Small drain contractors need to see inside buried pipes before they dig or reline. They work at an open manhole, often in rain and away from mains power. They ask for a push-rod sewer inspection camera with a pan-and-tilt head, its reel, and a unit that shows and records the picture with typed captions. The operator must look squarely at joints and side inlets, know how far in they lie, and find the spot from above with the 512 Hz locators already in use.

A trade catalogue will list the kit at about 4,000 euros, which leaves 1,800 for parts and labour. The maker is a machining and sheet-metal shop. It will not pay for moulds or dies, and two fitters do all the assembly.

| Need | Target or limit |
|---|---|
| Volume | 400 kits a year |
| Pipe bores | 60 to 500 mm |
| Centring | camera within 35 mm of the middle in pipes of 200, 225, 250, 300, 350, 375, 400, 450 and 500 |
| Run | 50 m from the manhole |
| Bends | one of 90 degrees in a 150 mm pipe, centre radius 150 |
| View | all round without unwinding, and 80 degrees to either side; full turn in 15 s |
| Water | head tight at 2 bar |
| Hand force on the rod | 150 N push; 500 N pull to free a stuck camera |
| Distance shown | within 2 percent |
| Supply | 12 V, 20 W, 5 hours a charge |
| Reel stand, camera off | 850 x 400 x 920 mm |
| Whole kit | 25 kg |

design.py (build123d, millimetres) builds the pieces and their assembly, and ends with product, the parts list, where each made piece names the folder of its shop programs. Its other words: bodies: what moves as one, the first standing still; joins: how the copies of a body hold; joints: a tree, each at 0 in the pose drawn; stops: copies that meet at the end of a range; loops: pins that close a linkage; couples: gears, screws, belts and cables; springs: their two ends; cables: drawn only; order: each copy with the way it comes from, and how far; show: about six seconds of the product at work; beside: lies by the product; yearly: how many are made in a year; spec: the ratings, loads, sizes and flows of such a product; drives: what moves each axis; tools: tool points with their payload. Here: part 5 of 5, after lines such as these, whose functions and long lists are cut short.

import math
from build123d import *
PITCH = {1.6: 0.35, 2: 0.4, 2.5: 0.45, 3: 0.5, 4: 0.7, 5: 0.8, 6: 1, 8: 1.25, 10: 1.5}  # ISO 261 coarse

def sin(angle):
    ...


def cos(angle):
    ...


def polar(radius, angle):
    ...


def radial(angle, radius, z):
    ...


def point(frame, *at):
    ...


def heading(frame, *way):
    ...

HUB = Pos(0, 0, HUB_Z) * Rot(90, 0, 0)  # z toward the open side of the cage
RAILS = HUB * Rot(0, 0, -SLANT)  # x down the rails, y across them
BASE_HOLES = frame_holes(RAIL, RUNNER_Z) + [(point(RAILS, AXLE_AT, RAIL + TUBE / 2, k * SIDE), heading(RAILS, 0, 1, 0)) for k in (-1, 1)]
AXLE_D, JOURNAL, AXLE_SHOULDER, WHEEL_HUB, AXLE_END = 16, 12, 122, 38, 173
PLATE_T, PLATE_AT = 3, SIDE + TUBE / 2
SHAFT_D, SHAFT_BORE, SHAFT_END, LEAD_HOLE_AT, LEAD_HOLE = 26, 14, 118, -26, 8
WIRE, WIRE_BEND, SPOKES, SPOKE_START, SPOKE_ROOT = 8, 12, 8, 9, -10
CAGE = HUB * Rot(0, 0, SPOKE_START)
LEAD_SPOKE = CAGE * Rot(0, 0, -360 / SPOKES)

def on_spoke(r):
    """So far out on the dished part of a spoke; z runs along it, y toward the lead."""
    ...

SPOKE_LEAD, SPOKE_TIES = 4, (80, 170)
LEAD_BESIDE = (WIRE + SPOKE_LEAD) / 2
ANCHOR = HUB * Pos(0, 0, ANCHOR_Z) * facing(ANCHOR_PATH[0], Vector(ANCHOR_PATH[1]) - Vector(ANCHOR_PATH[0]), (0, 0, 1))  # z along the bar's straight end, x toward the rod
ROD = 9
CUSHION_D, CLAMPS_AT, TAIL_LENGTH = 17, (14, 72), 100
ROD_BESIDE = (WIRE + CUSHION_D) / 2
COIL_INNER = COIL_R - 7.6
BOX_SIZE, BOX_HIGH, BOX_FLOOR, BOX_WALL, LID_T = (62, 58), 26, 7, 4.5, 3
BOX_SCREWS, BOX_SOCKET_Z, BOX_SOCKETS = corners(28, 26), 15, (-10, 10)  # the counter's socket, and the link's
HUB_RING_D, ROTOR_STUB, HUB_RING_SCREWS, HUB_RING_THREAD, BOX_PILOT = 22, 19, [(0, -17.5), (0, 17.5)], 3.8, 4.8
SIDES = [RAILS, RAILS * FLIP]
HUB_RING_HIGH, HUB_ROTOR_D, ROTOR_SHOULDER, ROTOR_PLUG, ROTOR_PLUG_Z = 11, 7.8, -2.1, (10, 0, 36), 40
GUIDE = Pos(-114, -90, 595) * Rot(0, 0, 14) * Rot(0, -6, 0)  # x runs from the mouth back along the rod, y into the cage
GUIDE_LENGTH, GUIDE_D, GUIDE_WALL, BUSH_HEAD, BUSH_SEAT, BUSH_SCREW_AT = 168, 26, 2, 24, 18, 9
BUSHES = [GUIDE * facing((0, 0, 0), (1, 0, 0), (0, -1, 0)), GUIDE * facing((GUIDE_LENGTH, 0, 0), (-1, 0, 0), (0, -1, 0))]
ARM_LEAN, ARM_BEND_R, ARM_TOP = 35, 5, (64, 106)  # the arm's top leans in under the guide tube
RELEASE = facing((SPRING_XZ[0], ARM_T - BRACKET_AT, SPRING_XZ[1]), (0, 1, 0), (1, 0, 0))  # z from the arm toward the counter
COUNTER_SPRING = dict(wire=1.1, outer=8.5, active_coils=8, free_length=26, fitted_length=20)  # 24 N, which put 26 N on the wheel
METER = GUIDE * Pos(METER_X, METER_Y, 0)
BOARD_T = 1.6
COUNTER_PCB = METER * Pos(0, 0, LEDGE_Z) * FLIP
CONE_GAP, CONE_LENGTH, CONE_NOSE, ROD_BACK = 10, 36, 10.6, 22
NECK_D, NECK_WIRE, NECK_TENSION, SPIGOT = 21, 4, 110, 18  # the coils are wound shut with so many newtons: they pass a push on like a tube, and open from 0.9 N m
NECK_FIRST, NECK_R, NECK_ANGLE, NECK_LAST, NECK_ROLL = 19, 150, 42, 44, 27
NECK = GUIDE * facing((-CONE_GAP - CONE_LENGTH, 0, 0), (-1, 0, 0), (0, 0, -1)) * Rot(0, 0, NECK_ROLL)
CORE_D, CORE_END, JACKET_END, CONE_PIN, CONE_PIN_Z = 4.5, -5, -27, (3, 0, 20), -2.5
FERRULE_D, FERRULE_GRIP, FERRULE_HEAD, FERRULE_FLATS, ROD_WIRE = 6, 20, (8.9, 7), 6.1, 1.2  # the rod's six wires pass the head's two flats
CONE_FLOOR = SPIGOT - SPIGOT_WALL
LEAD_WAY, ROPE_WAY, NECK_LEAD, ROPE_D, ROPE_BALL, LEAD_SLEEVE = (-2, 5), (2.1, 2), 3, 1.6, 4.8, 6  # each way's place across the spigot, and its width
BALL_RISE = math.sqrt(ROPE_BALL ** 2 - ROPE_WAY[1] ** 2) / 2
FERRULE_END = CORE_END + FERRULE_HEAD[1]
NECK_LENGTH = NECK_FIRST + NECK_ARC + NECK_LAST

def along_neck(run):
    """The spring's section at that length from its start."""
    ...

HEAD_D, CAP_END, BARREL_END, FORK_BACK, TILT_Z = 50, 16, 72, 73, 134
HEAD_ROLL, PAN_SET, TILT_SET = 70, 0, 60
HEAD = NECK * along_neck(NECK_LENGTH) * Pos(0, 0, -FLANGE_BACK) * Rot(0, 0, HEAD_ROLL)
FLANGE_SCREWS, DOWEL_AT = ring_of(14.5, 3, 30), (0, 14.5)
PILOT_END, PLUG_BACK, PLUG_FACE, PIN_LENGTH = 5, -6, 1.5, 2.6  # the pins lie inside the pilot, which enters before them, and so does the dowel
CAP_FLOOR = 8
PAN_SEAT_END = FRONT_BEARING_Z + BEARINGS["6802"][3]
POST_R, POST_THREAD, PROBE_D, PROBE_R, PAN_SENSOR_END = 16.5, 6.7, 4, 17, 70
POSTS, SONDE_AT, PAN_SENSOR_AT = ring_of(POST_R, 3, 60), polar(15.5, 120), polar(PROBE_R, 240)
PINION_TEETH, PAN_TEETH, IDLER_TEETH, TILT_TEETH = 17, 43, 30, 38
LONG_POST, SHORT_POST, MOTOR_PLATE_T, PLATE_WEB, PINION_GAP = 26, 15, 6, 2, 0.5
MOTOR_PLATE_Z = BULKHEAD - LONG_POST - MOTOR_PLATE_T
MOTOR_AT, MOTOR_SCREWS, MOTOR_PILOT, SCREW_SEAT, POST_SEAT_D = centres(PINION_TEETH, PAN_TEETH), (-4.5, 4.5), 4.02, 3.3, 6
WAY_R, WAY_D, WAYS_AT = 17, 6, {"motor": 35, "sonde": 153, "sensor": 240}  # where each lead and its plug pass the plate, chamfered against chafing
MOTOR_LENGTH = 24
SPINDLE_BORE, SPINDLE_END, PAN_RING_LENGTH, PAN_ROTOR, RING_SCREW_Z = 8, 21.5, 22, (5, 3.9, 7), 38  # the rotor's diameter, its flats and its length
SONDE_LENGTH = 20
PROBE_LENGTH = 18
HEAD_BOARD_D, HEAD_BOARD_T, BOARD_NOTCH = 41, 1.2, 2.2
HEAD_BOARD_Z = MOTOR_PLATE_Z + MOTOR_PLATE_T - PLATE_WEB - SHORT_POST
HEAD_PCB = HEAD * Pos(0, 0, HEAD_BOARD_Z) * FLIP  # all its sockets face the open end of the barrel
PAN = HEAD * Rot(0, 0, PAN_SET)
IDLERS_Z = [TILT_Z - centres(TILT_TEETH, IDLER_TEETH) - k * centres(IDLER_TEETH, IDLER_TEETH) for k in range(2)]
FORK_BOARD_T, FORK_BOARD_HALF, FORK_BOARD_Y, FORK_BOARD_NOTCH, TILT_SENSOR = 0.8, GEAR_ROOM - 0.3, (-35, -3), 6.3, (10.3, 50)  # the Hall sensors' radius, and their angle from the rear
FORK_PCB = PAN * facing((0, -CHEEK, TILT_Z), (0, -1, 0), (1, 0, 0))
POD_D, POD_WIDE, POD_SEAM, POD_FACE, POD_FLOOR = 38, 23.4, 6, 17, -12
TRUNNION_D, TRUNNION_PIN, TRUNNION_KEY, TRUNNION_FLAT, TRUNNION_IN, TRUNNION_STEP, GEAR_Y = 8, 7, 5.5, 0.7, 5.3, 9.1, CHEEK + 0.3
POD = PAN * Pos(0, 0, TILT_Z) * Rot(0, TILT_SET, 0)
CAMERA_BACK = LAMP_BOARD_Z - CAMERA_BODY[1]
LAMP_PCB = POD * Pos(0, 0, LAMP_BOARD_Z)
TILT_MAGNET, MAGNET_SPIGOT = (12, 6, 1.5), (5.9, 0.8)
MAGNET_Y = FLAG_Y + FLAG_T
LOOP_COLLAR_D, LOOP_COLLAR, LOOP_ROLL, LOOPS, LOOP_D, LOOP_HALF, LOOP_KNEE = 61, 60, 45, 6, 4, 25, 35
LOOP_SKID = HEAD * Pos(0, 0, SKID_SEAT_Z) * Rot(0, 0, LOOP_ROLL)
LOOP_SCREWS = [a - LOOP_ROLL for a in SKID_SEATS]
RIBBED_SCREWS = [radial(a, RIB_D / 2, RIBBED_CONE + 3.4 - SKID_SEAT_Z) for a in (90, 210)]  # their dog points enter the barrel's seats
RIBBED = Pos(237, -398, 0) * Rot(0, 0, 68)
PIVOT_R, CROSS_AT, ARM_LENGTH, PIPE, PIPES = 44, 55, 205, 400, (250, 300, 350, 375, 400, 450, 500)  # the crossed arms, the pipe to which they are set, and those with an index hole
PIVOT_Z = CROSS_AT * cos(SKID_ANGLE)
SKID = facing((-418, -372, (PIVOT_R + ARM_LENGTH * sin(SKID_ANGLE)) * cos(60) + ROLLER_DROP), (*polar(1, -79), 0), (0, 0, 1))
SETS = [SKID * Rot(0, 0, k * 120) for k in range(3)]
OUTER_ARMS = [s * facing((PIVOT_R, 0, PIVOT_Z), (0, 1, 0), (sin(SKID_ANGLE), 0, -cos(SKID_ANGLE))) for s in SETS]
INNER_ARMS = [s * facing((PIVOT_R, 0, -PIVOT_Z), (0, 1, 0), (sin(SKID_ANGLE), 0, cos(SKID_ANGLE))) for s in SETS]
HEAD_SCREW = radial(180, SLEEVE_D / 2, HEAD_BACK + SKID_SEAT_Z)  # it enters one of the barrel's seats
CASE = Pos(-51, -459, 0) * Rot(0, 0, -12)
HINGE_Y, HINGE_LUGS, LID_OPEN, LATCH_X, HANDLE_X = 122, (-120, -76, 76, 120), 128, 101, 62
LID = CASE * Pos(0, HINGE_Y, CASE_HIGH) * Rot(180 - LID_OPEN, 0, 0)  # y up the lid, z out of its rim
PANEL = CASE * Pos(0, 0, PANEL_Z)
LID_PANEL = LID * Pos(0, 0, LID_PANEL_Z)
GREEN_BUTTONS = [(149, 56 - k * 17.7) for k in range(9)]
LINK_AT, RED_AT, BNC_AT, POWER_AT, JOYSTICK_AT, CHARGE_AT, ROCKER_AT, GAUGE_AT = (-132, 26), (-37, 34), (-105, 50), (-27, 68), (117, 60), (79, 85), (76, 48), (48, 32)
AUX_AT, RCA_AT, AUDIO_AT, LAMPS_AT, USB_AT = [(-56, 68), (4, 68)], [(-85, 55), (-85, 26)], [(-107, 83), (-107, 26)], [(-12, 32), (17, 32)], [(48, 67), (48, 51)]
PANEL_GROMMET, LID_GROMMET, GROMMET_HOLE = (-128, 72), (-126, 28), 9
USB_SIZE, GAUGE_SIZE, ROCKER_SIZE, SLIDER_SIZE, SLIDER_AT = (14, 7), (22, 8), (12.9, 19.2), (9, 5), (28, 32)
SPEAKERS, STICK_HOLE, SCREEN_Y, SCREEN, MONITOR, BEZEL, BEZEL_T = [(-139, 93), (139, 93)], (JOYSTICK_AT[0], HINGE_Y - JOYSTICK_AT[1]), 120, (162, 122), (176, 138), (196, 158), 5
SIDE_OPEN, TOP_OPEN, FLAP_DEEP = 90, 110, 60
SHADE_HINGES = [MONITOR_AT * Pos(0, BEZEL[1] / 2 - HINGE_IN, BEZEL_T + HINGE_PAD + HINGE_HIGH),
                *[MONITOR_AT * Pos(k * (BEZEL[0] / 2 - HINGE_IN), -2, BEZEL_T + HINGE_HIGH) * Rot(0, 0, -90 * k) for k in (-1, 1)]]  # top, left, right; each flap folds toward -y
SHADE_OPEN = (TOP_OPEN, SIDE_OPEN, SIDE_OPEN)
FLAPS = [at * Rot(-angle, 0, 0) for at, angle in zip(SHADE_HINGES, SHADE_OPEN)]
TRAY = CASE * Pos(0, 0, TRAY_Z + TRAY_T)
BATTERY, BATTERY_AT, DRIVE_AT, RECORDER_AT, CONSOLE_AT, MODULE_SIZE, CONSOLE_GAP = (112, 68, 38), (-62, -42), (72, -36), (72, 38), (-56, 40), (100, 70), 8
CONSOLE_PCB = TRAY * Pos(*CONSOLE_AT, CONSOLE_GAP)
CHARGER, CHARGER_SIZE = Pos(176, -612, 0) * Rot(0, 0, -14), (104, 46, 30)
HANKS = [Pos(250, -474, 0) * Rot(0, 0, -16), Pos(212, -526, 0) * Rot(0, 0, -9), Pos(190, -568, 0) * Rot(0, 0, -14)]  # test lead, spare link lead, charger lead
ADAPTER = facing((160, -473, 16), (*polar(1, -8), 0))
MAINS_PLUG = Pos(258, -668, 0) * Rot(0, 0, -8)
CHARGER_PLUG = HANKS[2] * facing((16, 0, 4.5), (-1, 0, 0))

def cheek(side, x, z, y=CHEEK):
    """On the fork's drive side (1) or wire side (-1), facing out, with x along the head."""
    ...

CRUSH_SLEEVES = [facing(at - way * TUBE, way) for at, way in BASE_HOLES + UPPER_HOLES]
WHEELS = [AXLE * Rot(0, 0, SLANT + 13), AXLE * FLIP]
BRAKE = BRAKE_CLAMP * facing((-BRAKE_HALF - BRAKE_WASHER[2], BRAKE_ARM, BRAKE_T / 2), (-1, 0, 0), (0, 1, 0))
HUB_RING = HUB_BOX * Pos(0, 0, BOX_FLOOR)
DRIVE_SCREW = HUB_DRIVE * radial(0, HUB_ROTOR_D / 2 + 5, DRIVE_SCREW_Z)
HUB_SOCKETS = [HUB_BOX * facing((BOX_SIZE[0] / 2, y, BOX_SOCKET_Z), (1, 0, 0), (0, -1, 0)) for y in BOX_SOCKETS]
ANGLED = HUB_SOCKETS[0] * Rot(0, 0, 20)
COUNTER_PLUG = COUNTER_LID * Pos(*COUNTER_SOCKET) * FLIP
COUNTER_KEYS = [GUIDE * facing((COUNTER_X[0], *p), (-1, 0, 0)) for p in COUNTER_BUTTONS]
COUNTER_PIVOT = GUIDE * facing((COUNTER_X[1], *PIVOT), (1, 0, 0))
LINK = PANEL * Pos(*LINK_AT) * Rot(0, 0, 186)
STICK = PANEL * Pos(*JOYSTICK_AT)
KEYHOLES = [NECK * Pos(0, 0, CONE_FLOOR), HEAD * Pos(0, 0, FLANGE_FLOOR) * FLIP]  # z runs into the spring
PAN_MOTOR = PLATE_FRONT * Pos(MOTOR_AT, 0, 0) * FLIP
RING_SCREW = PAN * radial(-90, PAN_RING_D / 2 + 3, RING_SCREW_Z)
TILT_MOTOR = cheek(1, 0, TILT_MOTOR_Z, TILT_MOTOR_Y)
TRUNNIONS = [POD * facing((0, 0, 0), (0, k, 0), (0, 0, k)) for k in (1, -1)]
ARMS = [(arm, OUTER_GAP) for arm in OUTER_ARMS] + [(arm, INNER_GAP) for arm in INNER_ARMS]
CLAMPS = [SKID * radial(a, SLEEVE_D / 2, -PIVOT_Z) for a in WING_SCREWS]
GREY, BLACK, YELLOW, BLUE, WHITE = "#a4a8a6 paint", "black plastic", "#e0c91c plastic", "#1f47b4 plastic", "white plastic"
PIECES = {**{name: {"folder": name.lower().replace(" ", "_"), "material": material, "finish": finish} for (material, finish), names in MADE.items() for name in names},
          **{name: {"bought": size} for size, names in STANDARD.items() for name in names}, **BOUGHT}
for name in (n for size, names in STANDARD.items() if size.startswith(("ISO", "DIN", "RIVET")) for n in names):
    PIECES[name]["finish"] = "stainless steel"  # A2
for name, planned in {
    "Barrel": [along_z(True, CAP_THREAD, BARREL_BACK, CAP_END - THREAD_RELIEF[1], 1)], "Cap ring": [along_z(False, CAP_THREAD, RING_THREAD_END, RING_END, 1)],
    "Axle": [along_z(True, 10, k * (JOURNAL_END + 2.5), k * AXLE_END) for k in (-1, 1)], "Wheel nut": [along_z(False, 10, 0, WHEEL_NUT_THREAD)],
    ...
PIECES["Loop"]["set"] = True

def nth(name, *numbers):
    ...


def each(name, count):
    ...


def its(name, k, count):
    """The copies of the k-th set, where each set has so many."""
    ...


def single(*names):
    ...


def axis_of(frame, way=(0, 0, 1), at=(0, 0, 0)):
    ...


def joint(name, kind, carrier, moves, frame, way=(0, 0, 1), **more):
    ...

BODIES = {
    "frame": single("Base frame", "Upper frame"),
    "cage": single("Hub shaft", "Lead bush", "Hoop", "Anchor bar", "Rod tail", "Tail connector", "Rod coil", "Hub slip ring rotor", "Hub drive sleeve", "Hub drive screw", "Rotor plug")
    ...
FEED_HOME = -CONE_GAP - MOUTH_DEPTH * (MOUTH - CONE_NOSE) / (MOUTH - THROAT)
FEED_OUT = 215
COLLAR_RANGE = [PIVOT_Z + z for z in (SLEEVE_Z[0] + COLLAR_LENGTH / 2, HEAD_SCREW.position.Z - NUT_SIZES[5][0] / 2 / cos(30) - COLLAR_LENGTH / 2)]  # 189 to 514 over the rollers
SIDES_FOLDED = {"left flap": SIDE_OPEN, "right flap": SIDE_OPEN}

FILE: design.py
JOINTS = [
    joint("reel", "hinge", "frame", "cage", HUB, holds_by=["Brake clamp-1", "Hub shaft-1"]),
    joint("feed", "slide", "frame", "rod", GUIDE, (-1, 0, 0), range=[FEED_HOME, FEED_OUT], comes_out=True, holds_by=["Measuring wheel-1", "Rod end-1"]),
    joint("neck", "hinge", "rod", "barrel", NECK * along_neck(NECK_LENGTH / 2), (0, 1, 0), range=[-90 - NECK_ANGLE, 90 - NECK_ANGLE], flexes="Neck spring-1", after={"feed": FEED_OUT}),  # it bends any way, all along
    joint("pan", "hinge", "barrel", "fork", PAN * Pos(0, 0, (MOTOR_PLATE_Z + PAN_SEAT_END) / 2)),
    joint("pan pinion", "hinge", "barrel", "pan pinion", PAN_MOTOR),
    joint("tilt", "hinge", "fork", "pod", POD, (0, 1, 0), range=[-90 - TILT_SET, 90 - TILT_SET]),
    joint("front idler", "hinge", "fork", "front idler", cheek(1, 0, IDLERS_Z[0], GEAR_Y)),
    joint("rear idler", "hinge", "fork", "rear idler", cheek(1, 0, IDLERS_Z[1], GEAR_Y)),
    joint("tilt pinion", "hinge", "fork", "tilt pinion", TILT_MOTOR),
    joint("counter swing", "hinge", "frame", "counter", COUNTER_PIVOT, range=[-2, 0]),
    joint("measuring wheel", "hinge", "counter", "measuring wheel", METER),
    joint("brake", "screw", "frame", "brake knob", BRAKE, range=[0, 4320], pitch=PITCH[8], comes_out=True),
    *[joint(name, "hinge", "frame", name, at * Pos(0, 0, AXLE_SHOULDER + WHEEL_HUB / 2)) for name, at in zip(("near wheel", "far wheel"), WHEELS)],
    joint("skid", "slide", "frame", "skid", Pos(SKID.position), range=[0, 60], loose=True),
    joint("skid size", "slide", "skid", "skid collar", SKID * Pos(0, 0, -PIVOT_Z), range=COLLAR_RANGE, holds_by=["Wing screw-1", "Skid sleeve-1"], after={"index screw": 720}),
    joint("index screw", "screw", "skid collar", "index screw", CLAMPS[2], range=[0, 3780], pitch=PITCH[5], comes_out=True),
    *[joint(f"outer arm {k}", "hinge", "skid", f"outer arm {k}", arm) for k, arm in enumerate(OUTER_ARMS, 1)],
    *[joint(f"inner arm {k}", "hinge", "skid collar", f"inner arm {k}", arm) for k, arm in enumerate(INNER_ARMS, 1)],
    *[joint(f"roller {k + 1}", "hinge", f"{'outer' if k < 3 else 'inner'} arm {k % 3 + 1}", f"roller {k + 1}", arm * Pos(ARM_LENGTH, 0, 0)) for k, (arm, _) in enumerate(ARMS)],
    joint("link plug", "slide", "frame", "link plug", LINK, range=[0, 250], loose=True),
    joint("lid", "hinge", "frame", "lid", LID, (1, 0, 0), range=[0, LID_OPEN], after={**SIDES_FOLDED, "top flap": TOP_OPEN}),
    *[joint(name, "hinge", "lid", name, at, (1, 0, 0), range=[0, angle], holds_by=[f"Hinge base-{k}", f"Hinge leaf-{k}"], **({"after": SIDES_FOLDED} if k == 1 else {}))
      for k, (name, at, angle) in enumerate(zip(("top flap", "left flap", "right flap"), SHADE_HINGES, SHADE_OPEN), 1)],
    joint("joystick", "ball", "frame", "stick", STICK, range=[-20, 20], holds_by=["Joystick-1", "Joystick lever-1"]),
]
JOINS = [
    *[[f"Tube plug-{k}", "Upper frame-1" if k < 3 else "Base frame-1", "press"] for k in range(1, 5)],
    *[[c, "Base frame-1" if k < len(BASE_HOLES) else "Upper frame-1", "weld"] for k, c in enumerate(each("Crush sleeve", len(CRUSH_SLEEVES)))],
    *[[c, "Base frame-1", "clamp"] for c in each("Foot pad", 4)],
    ["Grip-1", "Upper frame-1", "press"], ["Lead bush-1", "Hub shaft-1", "press"], *[[c, "Upper frame-1", "tie"] for c in ["Strap-1", *each("Cable tie", 2)]],
    *[[c, other, "weld"] for c in each("Spoke", SPOKES) for other in ("Hub shaft-1", "Hoop-1")],  # TIG
    *[[c, "Anchor bar-1", "weld"] for c in nth("Spoke", 1, SPOKES)],
    *[[f"Rod clamp-{k}", other, "tie"] for k in (1, 2) for other in ("Anchor bar-1", f"Rod cushion-{k}")], *[[c, "Rod tail-1", "press"] for c in each("Rod cushion", 2)],
    ["Tail connector-1", "Rod tail-1", "glue"], *[[c, f"Spoke-{SPOKES}", "tie"] for c in each("Lead tie", 2)],
    ["Rod coil-1", "Spoke-1", "linked"],  # tail, coil and end are one cable, which springs outward against all the spokes
    ["Hub bearing inner-1", "Hub shaft-1", "press"], ["Hub seal-1", "Near housing-1", "press"],
    ["Guide tube-1", "Guide arm-1", "weld"], ["Guide tube-1", "Pivot lug-1", "weld"], ["Pivot bush-1", "Pivot lug-1", "press"],
    ["Release lever-1", "Counter housing-1", "glue"],  # thread lock, as on the wheel nuts and on every fixing screw of reel and head that has no lock nut
    *[[c, "Measuring wheel-1", "glue"] for c in [*each("Wheel bearing outer", 2), "Ring magnet-1"]],
    ["Neck spring-1", "Rod cone-1", "press"], ["Neck spring-1", "Neck flange-1", "press"],  # it is twisted on, and its end coils close on the spigots
    ["Battery-1", "Tray-1", "glue"],  # the pack lies on foam tape, under its strap
    *[[c, other, "press"] for c, other in zip(each("Lead sleeve", 2), single("Rod cone", "Neck flange"))],
    ["Core ferrule-1", "Rod end-1", "crimp"], ["Cone pin-1", "Rod cone-1", "press"], ["Neck plug-1", "Neck flange-1", "glue"], ["Head socket-1", "Rear cap-1", "glue"],
    ["Rope stop-1", "Rod cone-1", "glue"], ["Rope stop-2", "Neck flange-1", "glue"],  # cone, flange and socket are potted in epoxy, which seals the lead's way
    ["Sonde coil-1", "Motor plate-1", "glue"], ["Pan sensor-1", "Barrel-1", "glue"], ["Pan magnet-1", "Fork-1", "glue"],
    ["Pan seal-1", "Barrel-1", "press"], *[[c, "Rear cap-1", "glue"] for c in single("Flange dowel", "Cap pin")],
    ["Pinion-1", "Pan motor shaft-1", "glue"], ["Pinion-2", "Tilt motor shaft-1", "glue"],  # the flats drive; retaining compound keeps them on
    *[[c, "Fork-1", "press"] for c in [*each("Idler pin", 2), "Stop pin-1"]],
    ["Tilt magnet-1", "Wire trunnion-1", "glue"], *[[c, "Bezel-1", "glue"] for c in ["Window-1", *each("Lamp cover", 6)]],
    *[[c, "Loop collar-1", "stake"] for c in each("Loop", LOOPS)],
    *[[c, "Loop collar-1", "press"] for c in each("Loop insert", 2)],  # knurled, and set hot
    *[[c, "Skid sleeve-1", "weld"] for c in ["Head nut-1", *each("Fixed lug", 3)]], *[[c, "Skid collar-1", "weld"] for c in each("Collar lug", 3) + each("Collar nut", 3)], *[[c, "Skid sleeve-1", "snap"] for c in single("Skid liner", "Head liner")],
    *[[c, "Control panel-1", "snap"] for c in [*each("USB socket", 2), *single("Battery gauge", "Main switch", "Microphone switch")]], *[[c, "Control panel-1", "glue"] for c in each("Indicator", 2)],
    *[[c, "Lid panel-1", "glue"] for c in each("Speaker", 2)], *[[c, "Monitor-1", "glue"] for c in each("Hinge base", 3)],
    *[[f"Hinge leaf-{k}", c, "glue"] for k, c in enumerate(["Top flap-1", *each("Side flap", 2)], 1)],
]


def put(names, frame=None, way=(0, 0, 1), travel=30, **more):
    return {"put": [names] if isinstance(names, str) else names, **({"from": heading(frame, *way), "travel": travel} if frame is not None else {}), **more}


def in_turn(names, frames, way=(0, 0, 1), travel=30):
    return [put(name, frame, way, travel) for name, frame in zip(names, frames)]


def group(name, *steps):
    return {"group": name, "steps": [*steps]}


def bearing(name, k):
    return [f"{name} bearing inner-{k}", f"{name} bearing outer-{k}"]


def arm_steps(kind, k):
    """One pair of strips goes over its lug and its bushes, and is set on the orbital riveter."""
    arm, bushes, rivets, roller = (OUTER_ARMS[k - 1], 2, 4, k) if kind == "Outer" else (INNER_ARMS[k - 1], 1, 3, k + 3)
    return [put(f"{kind} strip-{2 * k}", arm, BACK), put([*its(f"{kind} spacer", k, 2), *its(f"{kind} bush", k, bushes), f"Roller axle-{roller}"], arm), put(f"Roller-{roller}", arm, travel=40),
            put(f"{kind} strip-{2 * k - 1}", arm), put([*its(f"{kind} rivet", k, rivets), f"Roller rivet-{roller}"], arm, travel=45)]


def onto_trunnion(k):
    """The bearing goes on before the seals, so that neither has to pass through it."""
    return [put(c, TRUNNIONS[k - 1], BACK, 15) for c in (bearing("Tilt", k), f"Trunnion seal-{k}", f"Pin seal-{k}")]


def lock_nuts(k):
    """The pair on one of the four rails."""
    return put(nth("Hub lock nut", 2 * k + 1, 2 * k + 2), path=[heading(SIDES[k // 2], *BACK) * (10 if k else 9), heading(SIDES[k // 2], 0, (-1) ** k, 0) * 420])


WORLD, BACK = Location(), (0, 0, -1)
CHEEKS = [cheek(k, 0, TILT_Z) for k in (1, -1)]
ORDER = [
    group("bezel", put("Bezel-1"), put(["Window-1", *each("Lamp cover", 6)], POD, travel=15), *[put(c, POD, BACK) for c in ("Lamp board-1", "Camera-1", each("Camera screw", 2), "Pod seal-1")]),
    group("drive trunnion", put("Drive trunnion-1"), *[put(c, TRUNNIONS[0], travel=10) for c in ("Tilt lining-1", "Tilt gear-1", "Tilt lining-2", "Clutch washer-1", *each("Disc spring", 2))],
          put("E-clip-3", TRUNNIONS[0], (-1, 0, 0), 15), *onto_trunnion(1)),
    group("wire trunnion", put("Wire trunnion-1"), put("Tilt magnet-1", TRUNNIONS[1], travel=10), *onto_trunnion(2)),
    group("fork", put("Fork-1"), put("Pan magnet-1", PAN, BACK), put(each("Idler pin", 2), CHEEKS[0]),
          put("Thrust ring-1", PAN, BACK, 60), put(single("Pan slip ring", "Pan slip ring rotor"), PAN, BACK), put("Pan ring screw-1", RING_SCREW),
          put(single("Tilt motor", "Tilt motor shaft"), CHEEKS[1], travel=45), put(nth("Motor screw", 3, 4), CHEEKS[0]), put(single("Stop pin", "Fork board"), CHEEKS[1]), put(each("Fork board screw", 2), CHEEKS[1]),
          put("Pod shell-1", PAN, travel=50), *in_turn(["@drive trunnion", "@wire trunnion"], CHEEKS), *[put(c, POD, travel=35) for c in (each("E-clip", 2), "@bezel", each("Pod screw", 2))],
          *[put(c, CHEEKS[0]) for c in ("Idler-1", "Idler-2", "Pinion-2")],
          *in_turn(each("Cover seal", 2), CHEEKS), *in_turn(each("Cheek cover", 2), CHEEKS), *in_turn([each("Cover screw", 7), nth("Cover screw", *range(8, 15))], CHEEKS)),
    group("chassis", put("Motor plate-1"), put(bearing("Pan", 2), HEAD, BACK), put(single("Pan motor", "Pan motor shaft"), HEAD), put("Sonde coil-1", HEAD), put(each("Motor screw", 2), HEAD, BACK), put("Pinion-1", HEAD, BACK)),
    group("cap", put("Rear cap-1"), put("Flange dowel-1", HEAD, BACK), put("Cap pin-1", HEAD, (1, 0, 0)), put(single("Head socket", "Cap seal"), HEAD)),
    group("loop skid", put("Loop collar-1"), *in_turn(each("Loop insert", 2), [LOOP_SKID * radial(a, 0, 0) for a in LOOP_SCREWS]), *[put(f"Loop-{k + 1}", LOOP_SKID * Rot(0, 0, k * 360 / LOOPS), (1, 0, 0)) for k in range(LOOPS)]),
    group("head", put("Barrel-1"), put(bearing("Pan", 1), HEAD), put("Pan seal-1", HEAD), put(["Pan sensor-1", *each("Long standoff", 3)], HEAD, BACK, 70), put("@fork", HEAD, travel=65),
          *[put(c, HEAD, BACK, 60) for c in ("@chassis", each("Short standoff", 3), *single("Pan shim", "Tab washer", "Pan lining", "Pan gear"), "Pan lining-2", "Tab washer-2",
                                             *single("Wave washer", "Retaining ring", "Head board"), each("Head board screw", 3), "@cap", "Cap ring-1")],
          put("@loop skid", HEAD, BACK, 80), *in_turn(each("Thumb screw", 2), [LOOP_SKID * radial(a, 0, 0) for a in LOOP_SCREWS])),
    group("near hub", put("Near housing-1"), *[put(c, SIDES[0], travel=45) for c in ("Hub plate-1", "Pilot seal-1", "Hub box-1", each("Seal washer", 4), each("Near housing screw", 4))], put(each("Socket", 2), HUB_SOCKETS[0])),
    group("far hub", put("Far housing-1"), put("Hub plate-2", SIDES[1]), put(each("Far housing screw", 4), SIDES[1]),
          *[put(c, SIDES[1], BACK, 45) for c in ("Hub wave spring-1", bearing("Hub", 2), "Brake clamp-1", each("Brake bush", 2), each("Brake clamp screw", 2), "Brake nut-1")], put("Brake washer-1", BRAKE), put("Brake knob-1", BRAKE, travel=60)),
    group("slip ring", put(single("Hub slip ring", "Hub slip ring rotor")), put("Hub drive sleeve-1", SIDES[0], BACK), put("Hub drive screw-1", DRIVE_SCREW)),
    group("reel", put("Hub shaft-1"), *[put(f"Spoke-{k + 1}", CAGE * Rot(0, 0, k * 360 / SPOKES), (1, 0, 0)) for k in range(SPOKES)], put("Hoop-1", HUB, travel=60), put("Anchor bar-1", HUB, travel=20),
          put("Lead bush-1", path=[heading(LEAD_SPOKE, 1, 0, 0) * 8, heading(LEAD_SPOKE, 0, 0, -1) * 110]), put("@far hub", SIDES[1], travel=60),
          *[put(c, SIDES[0], travel=120) for c in ("Hub seal-1", bearing("Hub", 1), "@near hub", "Rotor plug-1", "@slip ring", each("Hub ring screw", 2), "Hub lid seal-1", "Hub box lid-1", each("Hub lid screw", 4))]),
    group("guide", put("Guide tube-1"), put("Pivot lug-1", GUIDE, BACK), put("Pivot bush-1", COUNTER_PIVOT), put("Guide arm-1", GUIDE, (0, -sin(ARM_LEAN), -cos(ARM_LEAN))), put("Guide bush-2", BUSHES[1], BACK), put("Bush screw-2", GUIDE, (0, -1, 0)),
          group("measuring wheel", put("Measuring wheel-1"), *[put(bearing("Wheel", k), METER) for k in (1, 2)], put("Ring magnet-1", METER, BACK)),
          group("counter", put("Counter housing-1"), put("Wheel post-1", METER), *[put(c, METER, BACK, 60) for c in ("Seal washer-5", "Post screw-1")], *[put(c, METER, travel=35) for c in ("@measuring wheel", "Post spacer-1", "Wheel cover-1", "Wheel cover screw-1")], put("Boss screw-1", METER, travel=40),
                *[put(c, METER, BACK, 60) for c in ("Counter board-1", each("Counter board screw", 2))], put(each("Counter button", 2), COUNTER_KEYS[0]),
                *[put(c, METER, BACK) for c in ("Counter lid seal-1", "Counter lid-1", each("Counter lid screw", 4), "Socket-3")]),
          put("@counter", GUIDE, (0, 1, 0), 70), put("Pivot washer-1", GUIDE, BACK, 50), put("Pivot screw-1", COUNTER_PIVOT), *[put(c, GUIDE, (-1, 0, 0), 80) for c in single("Spring nut", "Spring washer", "Counter spring")], put("Release lever-1", RELEASE, BACK, 55),
          put("Arm bracket-1", HUB), put(each("Arm screw", 2), HUB), put(each("Arm nut", 2), HUB, BACK)),
    put("Base frame-1"), *in_turn(each("Crush sleeve", len(BASE_HOLES)), CRUSH_SLEEVES), put(nth("Tube plug", 3, 4), RAILS, (-1, 0, 0)), put("Axle-1", RAILS, (0, 1, 0)), put(each("Axle bolt", 2), RAILS, (0, 1, 0), 50), put(each("Axle lock nut", 2), RAILS, (0, -1, 0)),
    put("@reel", WORLD, (-1, 0, 0.1), 700), put(nth("Hub bolt", 5, 6), SIDES[1], travel=40), lock_nuts(3),
    put("@guide", path=[Vector(0, 3, 0), Vector(70, 0, 0), Vector(0, -200, 0)]), put(each("Bracket bolt", 2), SIDES[0], travel=40), lock_nuts(0),
    group("upper frame", put("Upper frame-1"), *in_turn(each("Crush sleeve", len(CRUSH_SLEEVES))[len(BASE_HOLES):], CRUSH_SLEEVES[len(BASE_HOLES):]),
          put("Grip-1", along="Upper frame-1"), put(each("Tube plug", 2), WORLD, (1, 0, 0))),
    put("@upper frame", WORLD, (-1, 0, 0.1), 500), put(each("Foot bolt", 4), WORLD, BACK, 50), put(each("Dome nut", 4), WORLD), put(each("Foot pad", 4), WORLD, BACK),
    *in_turn([each("Hub bolt", 2), nth("Hub bolt", 3, 4)], SIDES, travel=40), lock_nuts(1), lock_nuts(2),
    put("Guide bush-1", BUSHES[0], BACK), put("Bush screw-1", GUIDE, (0, -1, 0)), *in_turn(each("Wheel", 2), WHEELS, travel=55), *in_turn(each("Wheel nut", 2), WHEELS),
    group("tail", put("Rod tail-1"), put("Rod cushion-1", ANCHOR, BACK), put("Rod cushion-2", ANCHOR, travel=40), put("Tail connector-1", ANCHOR)), put("@tail", HUB, travel=220), put(each("Rod clamp", 2), in_place="tied"),
    put("Rod coil-1", in_place="wound"), put("Rod end-1", GUIDE, (-1, 0, 0), 260), put("Core ferrule-1", NECK),
    group("neck", put("Neck flange-1"), put("Neck spring-1", HEAD, BACK, SPIGOT), put("Rod cone-1", NECK, BACK, SPIGOT), *in_turn(each("Rope stop", 2), KEYHOLES, BACK, 60), *in_turn(each("Lead sleeve", 2), KEYHOLES, BACK, 70),
          put(single("Neck plug", "Flange seal"), HEAD), put("Rod seal-1", NECK, BACK, 10)),
    put("@neck", NECK, travel=45), put("Cone pin-1", NECK, (1, 0, 0)), put("@head", HEAD),
    *[put(c, path=[heading(HEAD, *BACK) * 9, heading(HEAD, x, y, 0) * 60]) for c, (x, y) in zip(each("Flange screw", 3), FLANGE_SCREWS)],
    put(["Straight plug-1", "Angled plug-1"], HUB_SOCKETS[0], travel=12), put("Straight plug-2", path=[heading(COUNTER_PLUG, 0, 0, 1) * 10, Vector(-90, 0, 0), Vector(0, -150, 0)]), put(["Strap-1", *each("Cable tie", 2), *each("Lead tie", 2)], in_place="tied"),
    group("skid collar", put("Skid collar-1"), *in_turn(each("Collar lug", 3), SETS, (1, 0, 0)), *in_turn(each("Collar nut", 3), CLAMPS)),
    group("roller skid", put("Skid sleeve-1"), put("Head nut-1", SKID * HEAD_SCREW), *in_turn(each("Fixed lug", 3), SETS, (1, 0, 0)), put("@skid collar", SKID, BACK, 60), put("Skid liner-1", SKID), put("Head liner-1", SKID, BACK, 125),
          *[step for k in (1, 2, 3) for kind in ("Inner", "Outer") for step in arm_steps(kind, k)], *in_turn([*each("Wing screw", 2), "Index screw-1"], CLAMPS), put("Head screw-1", SKID * HEAD_SCREW)),
    group("tray", put("Tray-1"), put(single("Battery", "Drive", "Recorder") + each("Console standoff", 4), TRAY), put(each("Module screw", 8), TRAY, BACK), put(single("Battery strap", "Console board"), TRAY, travel=50),
          put(each("Strap screw", 2) + each("Console screw", 4), TRAY)),

    group("control panel", put("Control panel-1"), put(single("Keyboard") + each("Indicator", 2), PANEL, BACK), put(single("Joystick", "Joystick lever"), PANEL, BACK, 50), put(each("Control screw", 8), PANEL),
          put(single("Red button", "Power button", "Video socket", "Charging jack", "Battery gauge", "Main switch", "Microphone switch", "Grommet", "Link socket") + each("Green button", 9) + each("Aux socket", 2) + each("Phono socket", 2) + each("Audio socket", 2) + each("USB socket", 2), PANEL),
          put(single("Socket nut", "Video nut", "Charging nut") + each("Button nut", 10) + each("Large nut", 3) + each("Jack nut", 4), PANEL, BACK)),
    group("lid panel", put("Lid panel-1"), put(single("Monitor", "Screen"), LID), put(each("Monitor screw", 4), LID, BACK), put(["Grommet-2", *each("Speaker", 2)], LID),
          *[put([f"Hinge base-{k}", f"Hinge leaf-{k}"], LID) for k in (1, 2, 3)], *[put(c, path=[heading(at, 0, 0, 1), heading(at, 0, -1, 0) * 70]) for c, at in zip(["Top flap-1", *each("Side flap", 2)], FLAPS)]),
    group("recorder", put(single("Case base", "Case lid", "Case handle") + each("Case latch", 2)), put("@tray", CASE, travel=90), put(each("Tray screw", 4), CASE, travel=90), put("@control panel", CASE, travel=50), put(each("Panel screw", 4), CASE),
          put("@lid panel", LID, travel=35), put(nth("Panel screw", *range(5, 10)), LID), put("Link plug-1", CASE)),
    put("@recorder", CASE, (0, -1, 0), 100), put("@roller skid", WORLD), put(single("Ribbed skid", "Charger", "Charger plug", "Mains plug", "Test adapter") + each("Lead wrap", 2), WORLD),
    *in_turn(each("Ribbed skid screw", 2), [RIBBED * at for at in RIBBED_SCREWS], travel=20),
]


def lead(d, finish, *way):
    """A cable through (body, frame, place, direction), each in its frame's coordinates."""
    return {"d": d, "finish": finish, "through": [[body, point(frame, *at), heading(frame, *toward)] for body, frame, at, toward in way]}


def wires(d, apart, *way, pins=(), count=2):
    """Wires side by side: so many, or one for each of the pins that they end on."""
    colours, through = WIRE_COLOURS[:len(pins) or count], lead(d, None, *way)["through"]
    beside = lambda k: [[body, at + apart * (d * ((len(colours) - 1) / 2 - k)), toward] for body, at, toward in through]
    return [{"d": d, "finish": finish, "through": beside(k) + lead(d, finish, *pins[k:k + 1])["through"]} for k, finish in enumerate(colours)]


def socket_pins(body, board, socket, top, used):
    """Where wires enter the pins of a board's socket: on the board's top face, or under it where top is 0."""
    at, series, ways, turn = socket
    (pitch, row, high, toward), frame = JST[series], board * Pos(*at, top) * Rot(0, 0, turn) * Rot(0, 0 if top else 180, 0)
    return [(body, frame, ((pin - (ways + 1) / 2) * pitch, row, high), toward) for pin in used]


def run(body, frame, *stations):
    return [(body, frame, at, toward) for at, toward in stations]


def hank(frame, length, wide, d, turns):
    """A lead wound into a flat bundle."""
    loop = lambda k, z: [((0, k * wide * 0.3, z), (k, 0, 0)), ((k * (length - wide) / 2, k * wide / 2, z), (k, 0, 0)), ((k * length / 2, 0, z), (0, -k, 0)), ((k * (length - wide) / 2, -k * wide / 2, z), (-k, 0, 0))]
    return run("frame", frame, *[station for turn in range(turns) for k in (1, -1) for station in loop(k, 2 + d / 2 + d * (turn + (1 - k) / 4))])


X, Y, Z = Vector(1, 0, 0), Vector(0, 1, 0), Vector(0, 0, 1)
RED_WIRE, BLACK_WIRE, ROTOR_END = "red plastic", "black rubber", PLATE_AT + PLATE_T + BOX_FLOOR - ROTOR_STUB
WIRE_COLOURS = (RED_WIRE, BLACK_WIRE, WHITE, YELLOW, BLUE, "brown plastic", "orange plastic", "grey plastic")
JST = {"SH": (1, -1.3, 0.5, -Z), "side SH": (1, 2, 1, Y), "PH": (2, 0, 0.5, -Z), "XH": (2.5, 0, 0.5, -Z)}  # pitch, where the row of pins lies and how high, and the wires' way in
# No two sockets of a board have the same series and number of ways, so each lead fits only its own; spare ways stay empty.
HEAD_PLUGS = {"rod": ((-7, 0), "SH", 6, 90), "fork": ((7, 0), "SH", 8, -90), "motor": ((14, -4), "SH", 2, -90), "sonde": ((-11, -10), "SH", 4, 0), "sensor": ((-6, 12), "SH", 3, 0)}  # place, series, ways, turn
FORK_PLUGS = {"ring": ((0, -30.5), "side SH", 8, 0), "motor": ((0, -31), "side SH", 2, 0), "pod": ((0, -18), "side SH", 4, 180)}
LAMP_PLUGS = {"fork": ((9, 0), "SH", 4, -90), "camera": ((-9, 0), "SH", 3, 90)}
CONSOLE_PLUGS = {"link": ((-41.5, 22), "XH", 6, 0), "video": ((-24, 22), "PH", 6, 0), "sound": ((-10, 22), "PH", 4, 0), "aux": ((3, 22), "XH", 4, 0), "lid": ((17, 22), "PH", 5, 0), "keys": ((37, 22), "PH", 10, 0),
                 "stick": ((47, 8), "XH", 5, 0), "recorder": ((46, -8), "PH", 7, 0), "panel": ((31, -22), "PH", 11, 0),
                 "battery": ((-44, -22), "XH", 2, 0), "switch": ((-10.75, -22), "XH", 3, 0), "charge": ((0, -22), "PH", 2, 0)}  # one wire to a contact
COUNTER_PLUGS = {"link": ((0, 12), "PH", 4, 0), "keys": ((-12, -10), "PH", 3, 0)}
at_head = lambda name, *used: socket_pins("barrel", HEAD_PCB, HEAD_PLUGS[name], HEAD_BOARD_T, used)
at_fork = lambda name, *used: socket_pins("fork", FORK_PCB, FORK_PLUGS[name], FORK_BOARD_T * (name != "motor"), used)
at_lamps = lambda name, *used: socket_pins("pod", LAMP_PCB, LAMP_PLUGS[name], 0, used)
at_console = lambda name, *used: socket_pins("frame", CONSOLE_PCB, CONSOLE_PLUGS[name], BOARD_T, used)
at_counter = lambda name, *used: socket_pins("counter", COUNTER_PCB, COUNTER_PLUGS[name], BOARD_T, used)
on_coil = lambda angle, z, inward=0: (HUB * Rot(0, 0, angle), (COIL_INNER - 7.6 - inward, 0, z))
NECK_FREE, SPLICE_Z = (CONE_FLOOR + LEAD_SLEEVE, NECK_LENGTH - CONE_FLOOR - LEAD_SLEEVE), 7
NECK_WAVES, NECK_SWING, LEAD_R, ROPE_R = 2, 115, 4.9, 4  # lead and rope lie opposite each other in the spring's bore, and neither is wound round the other: their waves hold 21 and 14 of slack
PANEL_WIRING = [(LINK_AT, 10, "link", 1, 2, 3, 4, 5, 6), *[(p, deep, "video", pin, pin + 1) for pin, p, deep in zip((1, 3, 5), (BNC_AT, *RCA_AT), (13, 11, 11))],
                *[(p, deep, name, pin, pin + 1) for name, places, deep in (("sound", AUDIO_AT, 13), ("aux", AUX_AT, 11)) for pin, p in zip((1, 3), places)],
                *[(p, deep, "panel", pin, pin + 1) for pin, p, deep in zip((1, 3, 5, 7, 9), (GAUGE_AT, *LAMPS_AT, POWER_AT, RED_AT), (12, 7, 7, 18, 13))],
                (ROCKER_AT, 17, "switch", 1, 2), (CHARGE_AT, 13, "charge", 1, 2)]  # place, depth of the terminals, socket and its pins


def past_board(name, *start):
    """A lead in the barrel, back through its way in the motor plate and its notch in the board."""
    at = lambda radius, z: (*polar(radius, WAYS_AT[name]), z)
    return run("barrel", HEAD, *start, (at(WAY_R, MOTOR_PLATE_Z + MOTOR_PLATE_T + 3), -Z), (at(WAY_R, MOTOR_PLATE_Z - 1), -Z), (at(HEAD_BOARD_D / 2 - 0.9, HEAD_BOARD_Z), -Z), (at(HEAD_BOARD_D / 2 - 1.4, HEAD_BOARD_Z - 3), -Z))


def through_neck(radius, side):
    """In waves along the spring, on that side of its bore."""
    free, steps = NECK_FREE[1] - NECK_FREE[0], round(8 * NECK_WAVES)
    at = lambda part: NECK * along_neck(NECK_FREE[0] + part * free) * Rot(0, 0, side + HEAD_ROLL * part + NECK_SWING * sin(360 * NECK_WAVES * part))
    sideways = lambda part: radius * math.radians(HEAD_ROLL + 2 * math.pi * NECK_WAVES * NECK_SWING * cos(360 * NECK_WAVES * part))
    return [("barrel", at(k / steps), (radius, 0, 0), (0, sideways(k / steps), free)) for k in range(2, steps - 1)]


def past_ferrule(across, side):
    """One of the rod's wires, from the jacket's end along a flat of the ferrule to its splice."""
    beside = (across * ROD_WIRE, side * (FERRULE_FLATS + ROD_WIRE) / 2)
    return run("rod", NECK, ((*polar((CORE_D + ROD_WIRE) / 2, side * (90 - 60 * across)), JACKET_END), Z), ((*beside, CORE_END - 8), Z), ((*beside, FERRULE_END), Z), ((*polar(1, side * (90 - 60 * across)), SPLICE_Z), Z))


across_way = lambda name: heading(HEAD, *polar(1, WAYS_AT[name] + 90), 0)

# Supply: the pack (12.6 V full, 9 V flat, 8.8 Ah) feeds the console board through a 4 A blade fuse in a holder and the main switch, which also cuts both drives. The kit takes 17 W, and 20 with a motor at its limit: the head board's program runs one motor at a time.
#   Pack rail: monitor 6 W, recorder with drive and keyboard 5.5 W, both for 9 to 15 V; the two aux sockets, behind a 0.5 A resetting fuse. The charger feeds the pack through the charging jack.
#   15 V: a step-up converter on the console board feeds the link through a 0.75 A resetting fuse, which opens before the 1 A plugs and rings are overloaded.
#     The head takes 0.5 A at most (camera 0.07, lamps 0.16, one motor 0.2, sonde 0.05, logic 0.02). The rod's 4.4 ohm then leave it 12.8 V, with a full pack or a flat one.
#   5 V: a regulator on each of the console, counter and head boards: 0.15 A on the first, 0.04 on the others.
# Link lead, slip ring, spoke lead, rod and neck lead carry three pairs: 15 V and ground, video and its return, RS-485. The video's return carries no supply current: the console takes the difference of the pair,
#   and a buffer of its own drives the monitor and each video socket. The counter takes 15 V and RS-485 from the link socket's lugs in the hub box, by its own lead.
# Pan motor: H-bridge U3 of the head board, by the motor lead. Pan sensor and sonde coil: their own leads to that board. Each bridge is pulsed to 12 V and limits its motor to 0.2 A, two thirds of stall.
# Tilt motor (H-bridge U4), the two tilt sensors (an analogue input each), lamps (a constant 0.16 A) and camera: eight ways of the pan slip ring, which is plugged to the head board and to the fork board.
#   Four wires go on through the hollow trunnion to the lamp board, and three from there to the camera; their contacts are latched into the plug once they are through.
# Joystick, buttons, lamps and sockets of the panel: a lead each to the console board, but from the USB sockets to the recorder. The green buttons share a return from lug to lug. The gear trains hold without a brake, up to the torque of their slip clutches.
CABLES = [
    lead(ROD, YELLOW, ("frame", *on_coil(-22, 25), Y), ("frame", HUB, (312, 55, 12), (-0.2, 1, 0)), ("frame", HUB, (205, 187, 20), (-1, 0.55, 0.15)), ("rod", GUIDE, (GUIDE_LENGTH + ROD_BACK, 0, 0), -X)),
    lead(ROD, YELLOW, ("cage", *on_coil(88, -52), -Y), ("cage", HUB, (160, 250, -54), (1, -0.95, 0)), ("cage", ANCHOR, (ROD_BESIDE, 0, 0), Z)),
    lead(SPOKE_LEAD, BLUE, ("cage", ANCHOR, (ROD_BESIDE, 0, TAIL_LENGTH + 54), Z), ("cage", HUB, (250, -128, -50), (-1, -0.3, 0)), *[("cage", on_spoke(r), (0, LEAD_BESIDE, 0), -Z) for r in SPOKE_TIES[::-1]],
         *run("cage", LEAD_SPOKE, ((45, 7, -20), (-1, 0, -0.1)), ((18, 0, LEAD_HOLE_AT), -X), ((8, 0, LEAD_HOLE_AT), -X), ((-3, 0, LEAD_HOLE_AT + 14), Z), ((0, 0, ROTOR_PLUG_Z), Z))),
    *wires(1, heading(LEAD_SPOKE, *X), *run("cage", LEAD_SPOKE, ((0, 0, ROTOR_PLUG_Z + ROTOR_PLUG[2]), Z), ((0, 0, ROTOR_END), Z)), count=6),
    *wires(1, heading(HUB_RING, *Y), *run("frame", HUB_RING, ((-3, 0, HUB_RING_HIGH), Z), ((4, 2, 16.5), X), ((13, 8, 13), (1, 0.4, -1))), ("frame", HUB_SOCKETS[1], (0, 0, -10), Z), count=6),
    *wires(1, heading(HUB_RING, *Z), ("frame", HUB_SOCKETS[1], (2, 0, -10), -Z), ("frame", HUB_RING, (14.5, 0, BOX_SOCKET_Z - BOX_FLOOR), -Y), ("frame", HUB_SOCKETS[0], (-2, 0, -10), Z), count=4),
    lead(5, BLUE, ("frame", ANGLED, (40, 0, 21.5), X), ("frame", RAILS, (18, -82, 140), (-1, 0, -0.2)), ("frame", RAILS, (-42, -53, 116), (-1, 0.15, -0.2)), ("frame", WORLD, (-100, -104, 436), Z),
         ("frame", WORLD, (-76, -80, 466), (0.5, 1, 0)), ("counter", COUNTER_PLUG, (0, 0, 41.5), -Z)),
    lead(5, BLUE, ("frame", HUB_SOCKETS[1], (0, 0, 41.5), Z),
         *run("frame", WORLD, ((74, -140, 230), -Z), ((64, -138, 70), (-0.2, 0.1, -1)), ((36, -110, 27), (-0.7, 1, -0.2)), ((10, -70, 3), (-0.3, 1, 0)), ((-24, 66, 3), (-0.3, 1, 0)), ((-50, 110, 27), (-0.8, 1, 0)),
              ((-100, 140, 3), (-1, 0.1, 0)), ((-200, 136, 3), -X), ((-280, 70, 3), (-0.2, -1, 0)), ((-294, -70, 3), -Y), ((-262, -132, 5), X), ((-190, -130, 10), X), ((-176, -150, 3), (-0.6, -1, 0)),
              ((-252, -170, 3), (-0.7, -1, 0)), ((-250, -290, 3), (0.3, -1, 0)), ((-262, -372, 30), (-0.7, -0.3, 0.7)), ((-284, -376, 84), (0.3, -0.3, 1))),
         ("link plug", LINK, (40, 0, 21.5), -X)),
    *wires(1.2, heading(GUIDE, *X), ("counter", COUNTER_PLUG, (0, 0, -10), -Z), pins=at_counter("link", 1, 2, 3, 4)),
    *wires(1, heading(GUIDE, *Y), ("counter", COUNTER_KEYS[0], (0, 0, -13), -Z), pins=at_counter("keys", 1, 3)),
    lead(1, RED_WIRE, ("counter", COUNTER_KEYS[1], (0, 0, -13), -Z), *at_counter("keys", 2)), lead(1, BLACK_WIRE, *[("counter", at, (0, 0, -13), Z * k) for at, k in zip(COUNTER_KEYS, (-1, 1))]),
    *[lead(ROD_WIRE, WIRE_COLOURS[k], *past_ferrule(k % 3 - 1, (-1) ** (k // 3))) for k in range(6)],
    lead(NECK_LEAD, BLACK_WIRE, *run("rod", NECK, ((0, 0, SPLICE_Z), Z), *[((LEAD_WAY[0] - 0.1, 0, z), Z) for z in (CONE_FLOOR - 1, NECK_FREE[0])]), *through_neck(LEAD_R, 180),
         *run("barrel", KEYHOLES[1], *[((LEAD_WAY[0] - 0.1, 0, z), -Z) for z in (LEAD_SLEEVE, -6)]), ("barrel", HEAD, (0, 0, PLUG_BACK), Z)),
    lead(ROPE_D, "stainless steel", *run("rod", KEYHOLES[0], *[((ROPE_WAY[0], 0, z), Z) for z in (-BALL_RISE, LEAD_SLEEVE)]), *through_neck(ROPE_R, 0),
         *run("barrel", KEYHOLES[1], *[((ROPE_WAY[0], 0, z), -Z) for z in (LEAD_SLEEVE, -BALL_RISE)])),
    *wires(0.6, heading(HEAD, *Y), *run("barrel", HEAD, ((0, 0, CAP_FLOOR + 0.8), Z), ((4, -2, 10.4), (1, -0.6, 0)), ((11, -8, 9.6), -Y), ((0, -14, 9.6), -X), ((-12, -6, 9.6), (0.1, 1, 0))), pins=at_head("rod", *range(1, 7))),
    *wires(0.5, heading(HEAD, *Y), *run("barrel", HEAD, ((0, 0, SPINDLE_END - PAN_ROTOR[2]), -Z), ((3.5, 0, 11.4), X)), pins=at_head("fork", *range(1, 9))),
    *wires(0.8, across_way("motor"), *past_board("motor", ((MOTOR_AT, 3, MOTOR_PLATE_Z + MOTOR_PLATE_T + MOTOR_LENGTH + 0.6), Y), ((*polar(WAY_R, WAYS_AT["motor"]), 55), -Z)), pins=at_head("motor", 1, 2)),
    *wires(0.8, across_way("sonde"), *past_board("sonde", ((*SONDE_AT, MOTOR_PLATE_Z + MOTOR_PLATE_T + SONDE_LENGTH), Z), ((*polar(WAY_R, WAYS_AT["sonde"]), 55), -Z)), pins=at_head("sonde", 3, 4)),
    *wires(0.6, across_way("sensor"), *past_board("sensor", ((*PAN_SENSOR_AT, PAN_SENSOR_END - PROBE_LENGTH), -Z)), pins=at_head("sensor", 1, 2, 3)),
    *wires(0.5, heading(PAN, *X), *run("fork", PAN, ((0, 0, SPINDLE_END + PAN_RING_LENGTH), Z), ((0, 0, 79), Z), ((0, -4, 83), -Y), ((0, -15, 83), -Y), ((0, -18.6, 87), Z)), pins=at_fork("ring", *range(1, 9))),
    *wires(0.8, heading(PAN, *X), ("fork", TILT_MOTOR, (2, 0, -MOTOR_LENGTH), (1, 0, -1)), pins=at_fork("motor", 1, 2)),
    *wires(0.5, heading(PAN, *X), *run("pod", POD, ((0, -8, 0), -Y)), *run("fork", PAN, ((0, -MAGNET_Y - MAGNET_SPIGOT[1], TILT_Z), -Y), ((0, -21.1, TILT_Z - 3), -Z), ((0, -21.1, TILT_Z - 7), -Z), ((0, -19.8, TILT_Z - 12), -Z)), pins=at_fork("pod", 1, 2, 3, 4)),
    *wires(0.5, heading(POD, *X), *run("pod", POD, ((0, -8, 0), Y), ((0, -TRUNNION_IN, 0), Y), ((4, -1, -1.5), X), ((9.5, 0, 3), Z)), pins=at_lamps("fork", 1, 2, 3, 4)),
    *wires(0.5, heading(POD, *Y), *run("pod", POD, ((-3, 0, CAMERA_BACK), -Z), ((-6.5, 0, -0.5), -X), ((-9.5, 0, 3), Z)), pins=at_lamps("camera", 1, 2, 3)),
    *[wire for p, deep, *plug in PANEL_WIRING for wire in wires(1.5, heading(PANEL, *X), ("frame", PANEL, (*p, -deep), -Z), pins=at_console(*plug))],
    *[lead(1, RED_WIRE if pin < 10 else BLACK_WIRE, *run("frame", PANEL, ((*p, -13), -Z), ((125, p[1] * 0.8, -33), -X), ((20, 58, -33), -X)), *at_console("keys", pin))
      for pin, p in enumerate(GREEN_BUTTONS + GREEN_BUTTONS[:1], 1)],
    *[lead(1, BLACK_WIRE, *run("frame", PANEL, ((a[0], a[1] - 2, -13), -Z), ((b[0], b[1] + 2, -13), Z))) for a, b in zip(GREEN_BUTTONS, GREEN_BUTTONS[1:])],
    *wires(1, heading(PANEL, *X), ("frame", PANEL, (*SLIDER_AT, -9), -Z), ("frame", TRAY * Pos(*RECORDER_AT), (-40, 4, 14), -Z)),
    *wires(1.5, heading(PANEL, *Y), ("frame", STICK, (-20, 0, -22), -X), ("frame", PANEL, (30, 48, -30), -X), pins=at_console("stick", 1, 4, 2, 3)),
    *wires(1.5, heading(PANEL, *Y), ("frame", TRAY * Pos(*RECORDER_AT), (-30, -6, 14), Z), pins=at_console("recorder", *range(1, 8))),
    *[lead(2, BLACK_WIRE, ("frame", PANEL, at, -Z), ("frame", TRAY * Pos(*RECORDER_AT), (at[0] - RECORDER_AT[0], min(max(at[1] - RECORDER_AT[1], -30), 30), 14), -Z)) for at in (*[(*p, -16) for p in USB_AT], (60, 0, -9))],
    *wires(2, heading(PANEL, *X), ("frame", TRAY * Pos(*RECORDER_AT), (20, -22, 14), Z), ("frame", TRAY, (92, 0, 28), -Y), ("frame", TRAY * Pos(*DRIVE_AT), (20, 20, 7), -Z)),
    *wires(2, heading(PANEL, *X), ("frame", TRAY * Pos(*BATTERY_AT), (-34, BATTERY[1] / 2, 28), Y), pins=at_console("battery", 1, 2)),
    lead(5, BLACK_WIRE, ("frame", CONSOLE_PCB, (*CONSOLE_PLUGS["lid"][0], BOARD_T + 0.5), Z), ("frame", PANEL, (-100, 68, -29), -X), ("frame", PANEL, (*PANEL_GROMMET, -6), Z), ("frame", PANEL, (*PANEL_GROMMET, 5), Z),
         ("lid", LID_PANEL, (*LID_GROMMET, 5), -Z), ("lid", LID_PANEL, (*LID_GROMMET, -5), -Z), ("lid", LID_PANEL, (-MONITOR[0] / 2, 62, -16), X)),
    *[wire for k in (-1, 1) for wire in wires(1.5, heading(LID, *Y), ("lid", LID_PANEL, (k * MONITOR[0] / 2, 93, -9), X * k), ("lid", LID_PANEL, (k * 129, 93, -9), X * k))],
    lead(5, BLACK_WIRE, ("frame", ADAPTER, (0, 0, 46), Z), *hank(HANKS[0], 112, 40, 5, 3)),
    lead(5, BLUE, *hank(HANKS[1], 136, 42, 5, 4)),
    lead(4, BLACK_WIRE, ("frame", CHARGER, (-CHARGER_SIZE[0] / 2 - 10, 0, 15), -X), ("frame", CHARGER, (-78, 18, 10), Y), *hank(HANKS[2], 112, 34, 4, 4), ("frame", HANKS[2], (36, 0, 12), (-0.5, 0, -1)), ("frame", CHARGER_PLUG, (0, 0, 0), Z)),
    lead(5, BLACK_WIRE, *run("frame", CHARGER, ((CHARGER_SIZE[0] / 2 + 10, 0, 15), X), ((112, -4, 6), (1, -0.6, 0)), ((120, -34, 20), (-0.6, -1, 0)), ((70, -62, 12), -X), ((44, -48, 4), (0, 1, 0))), ("frame", MAINS_PLUG, (-26, 0, 7), X)),
]

product = {
    "name": "Pan-tilt push-rod sewer inspection camera",
    "yearly": 400,
    "pieces": PIECES,
    "bodies": BODIES,
    "joins": JOINS,
    "joints": JOINTS,
    "stops": [{"joint": "feed", "at": FEED_HOME, "between": ["Rod cone-1", "Guide bush-1"]}, {"joint": "lid", "at": 0, "between": ["Case lid-1", "Case base-1"]}, {"joint": "lid", "at": LID_OPEN, "between": ["Case lid-1", "Case base-1"]},
              {"joint": "skid size", "at": COLLAR_RANGE[0], "between": ["Skid collar-1", "Head liner-1"]}, {"joint": "skid size", "at": COLLAR_RANGE[1], "between": ["Skid collar-1", "Head nut-1"]}],
    "loops": [{"between": [f"outer arm {k}", f"inner arm {k}"], **axis_of(arm, at=(CROSS_AT, 0, 0))} for k, arm in enumerate(OUTER_ARMS, 1)],
    "couples": [
        {"follows": "pan pinion", "drive": "pan", "ratio": PAN_TEETH / PINION_TEETH, "between": ["Pinion-1", "Pan gear-1"]},
        {"follows": "front idler", "drive": "tilt", "ratio": -TILT_TEETH / IDLER_TEETH, "between": ["Idler-1", "Tilt gear-1"]},
        {"follows": "rear idler", "drive": "front idler", "ratio": -1, "between": ["Idler-2", "Idler-1"]},
        {"follows": "tilt pinion", "drive": "rear idler", "ratio": -IDLER_TEETH / PINION_TEETH, "between": ["Pinion-2", "Idler-2"]},
        {"follows": "measuring wheel", "drive": "feed", "friction": True, "between": ["Measuring wheel-1", "Rod end-1"]},
    ],
    "springs": [{"copy": "Counter spring-1", "from": ["frame", point(RELEASE, 0, 0, 0)], "to": ["counter", point(RELEASE, 0, 0, COUNTER_SPRING["fitted_length"])]}],
    # each N20 gives 0.14 N m rated, and 0.2 at its driver's limit, at 13 rpm; each spur stage passes 95%; the slip clutches limit both axes, and the lip seal takes 0.07 N m of the pan drive
    "drives": [{"joint": "pan", "by": ["Pan motor-1", "Pan motor shaft-1"], "rated": 0.3, "peak": 0.32, "speed": 31}, {"joint": "tilt", "by": ["Tilt motor-1", "Tilt motor shaft-1"], "rated": 0.18, "peak": 0.19, "speed": 35}],
    "tools": [{"on": "Window-1", "at": point(POD, 0, 0, POD_FACE), "payload_kg": 0}],
    "cables": CABLES,
    "order": ORDER,
    "beside": single("Case base", "Ribbed skid", "Charger", "Charger plug", "Mains plug", "Test adapter") + each("Ribbed skid screw", 2) + each("Lead wrap", 2),
    "show": [{"light": True, "seconds": 0.3}, {"move": {"feed": 140, "reel": 23, "neck": -25}, "seconds": 1.5}, {"move": {"tilt": -TILT_SET - 80, "joystick.tilt": 15}, "seconds": 1.2},
             {"move": {"pan": 360, "joystick.tilt": 0, "joystick.lean": 15}, "seconds": 2}, {"move": {"tilt": 0, "joystick.lean": 0}, "seconds": 0.8}, {"move": {"feed": 0, "reel": 0, "neck": 0}, "seconds": 1.2}],
    "spec": {"grams": 25000, "volts": 12, "watts": 20, "run_hours": 5},
}
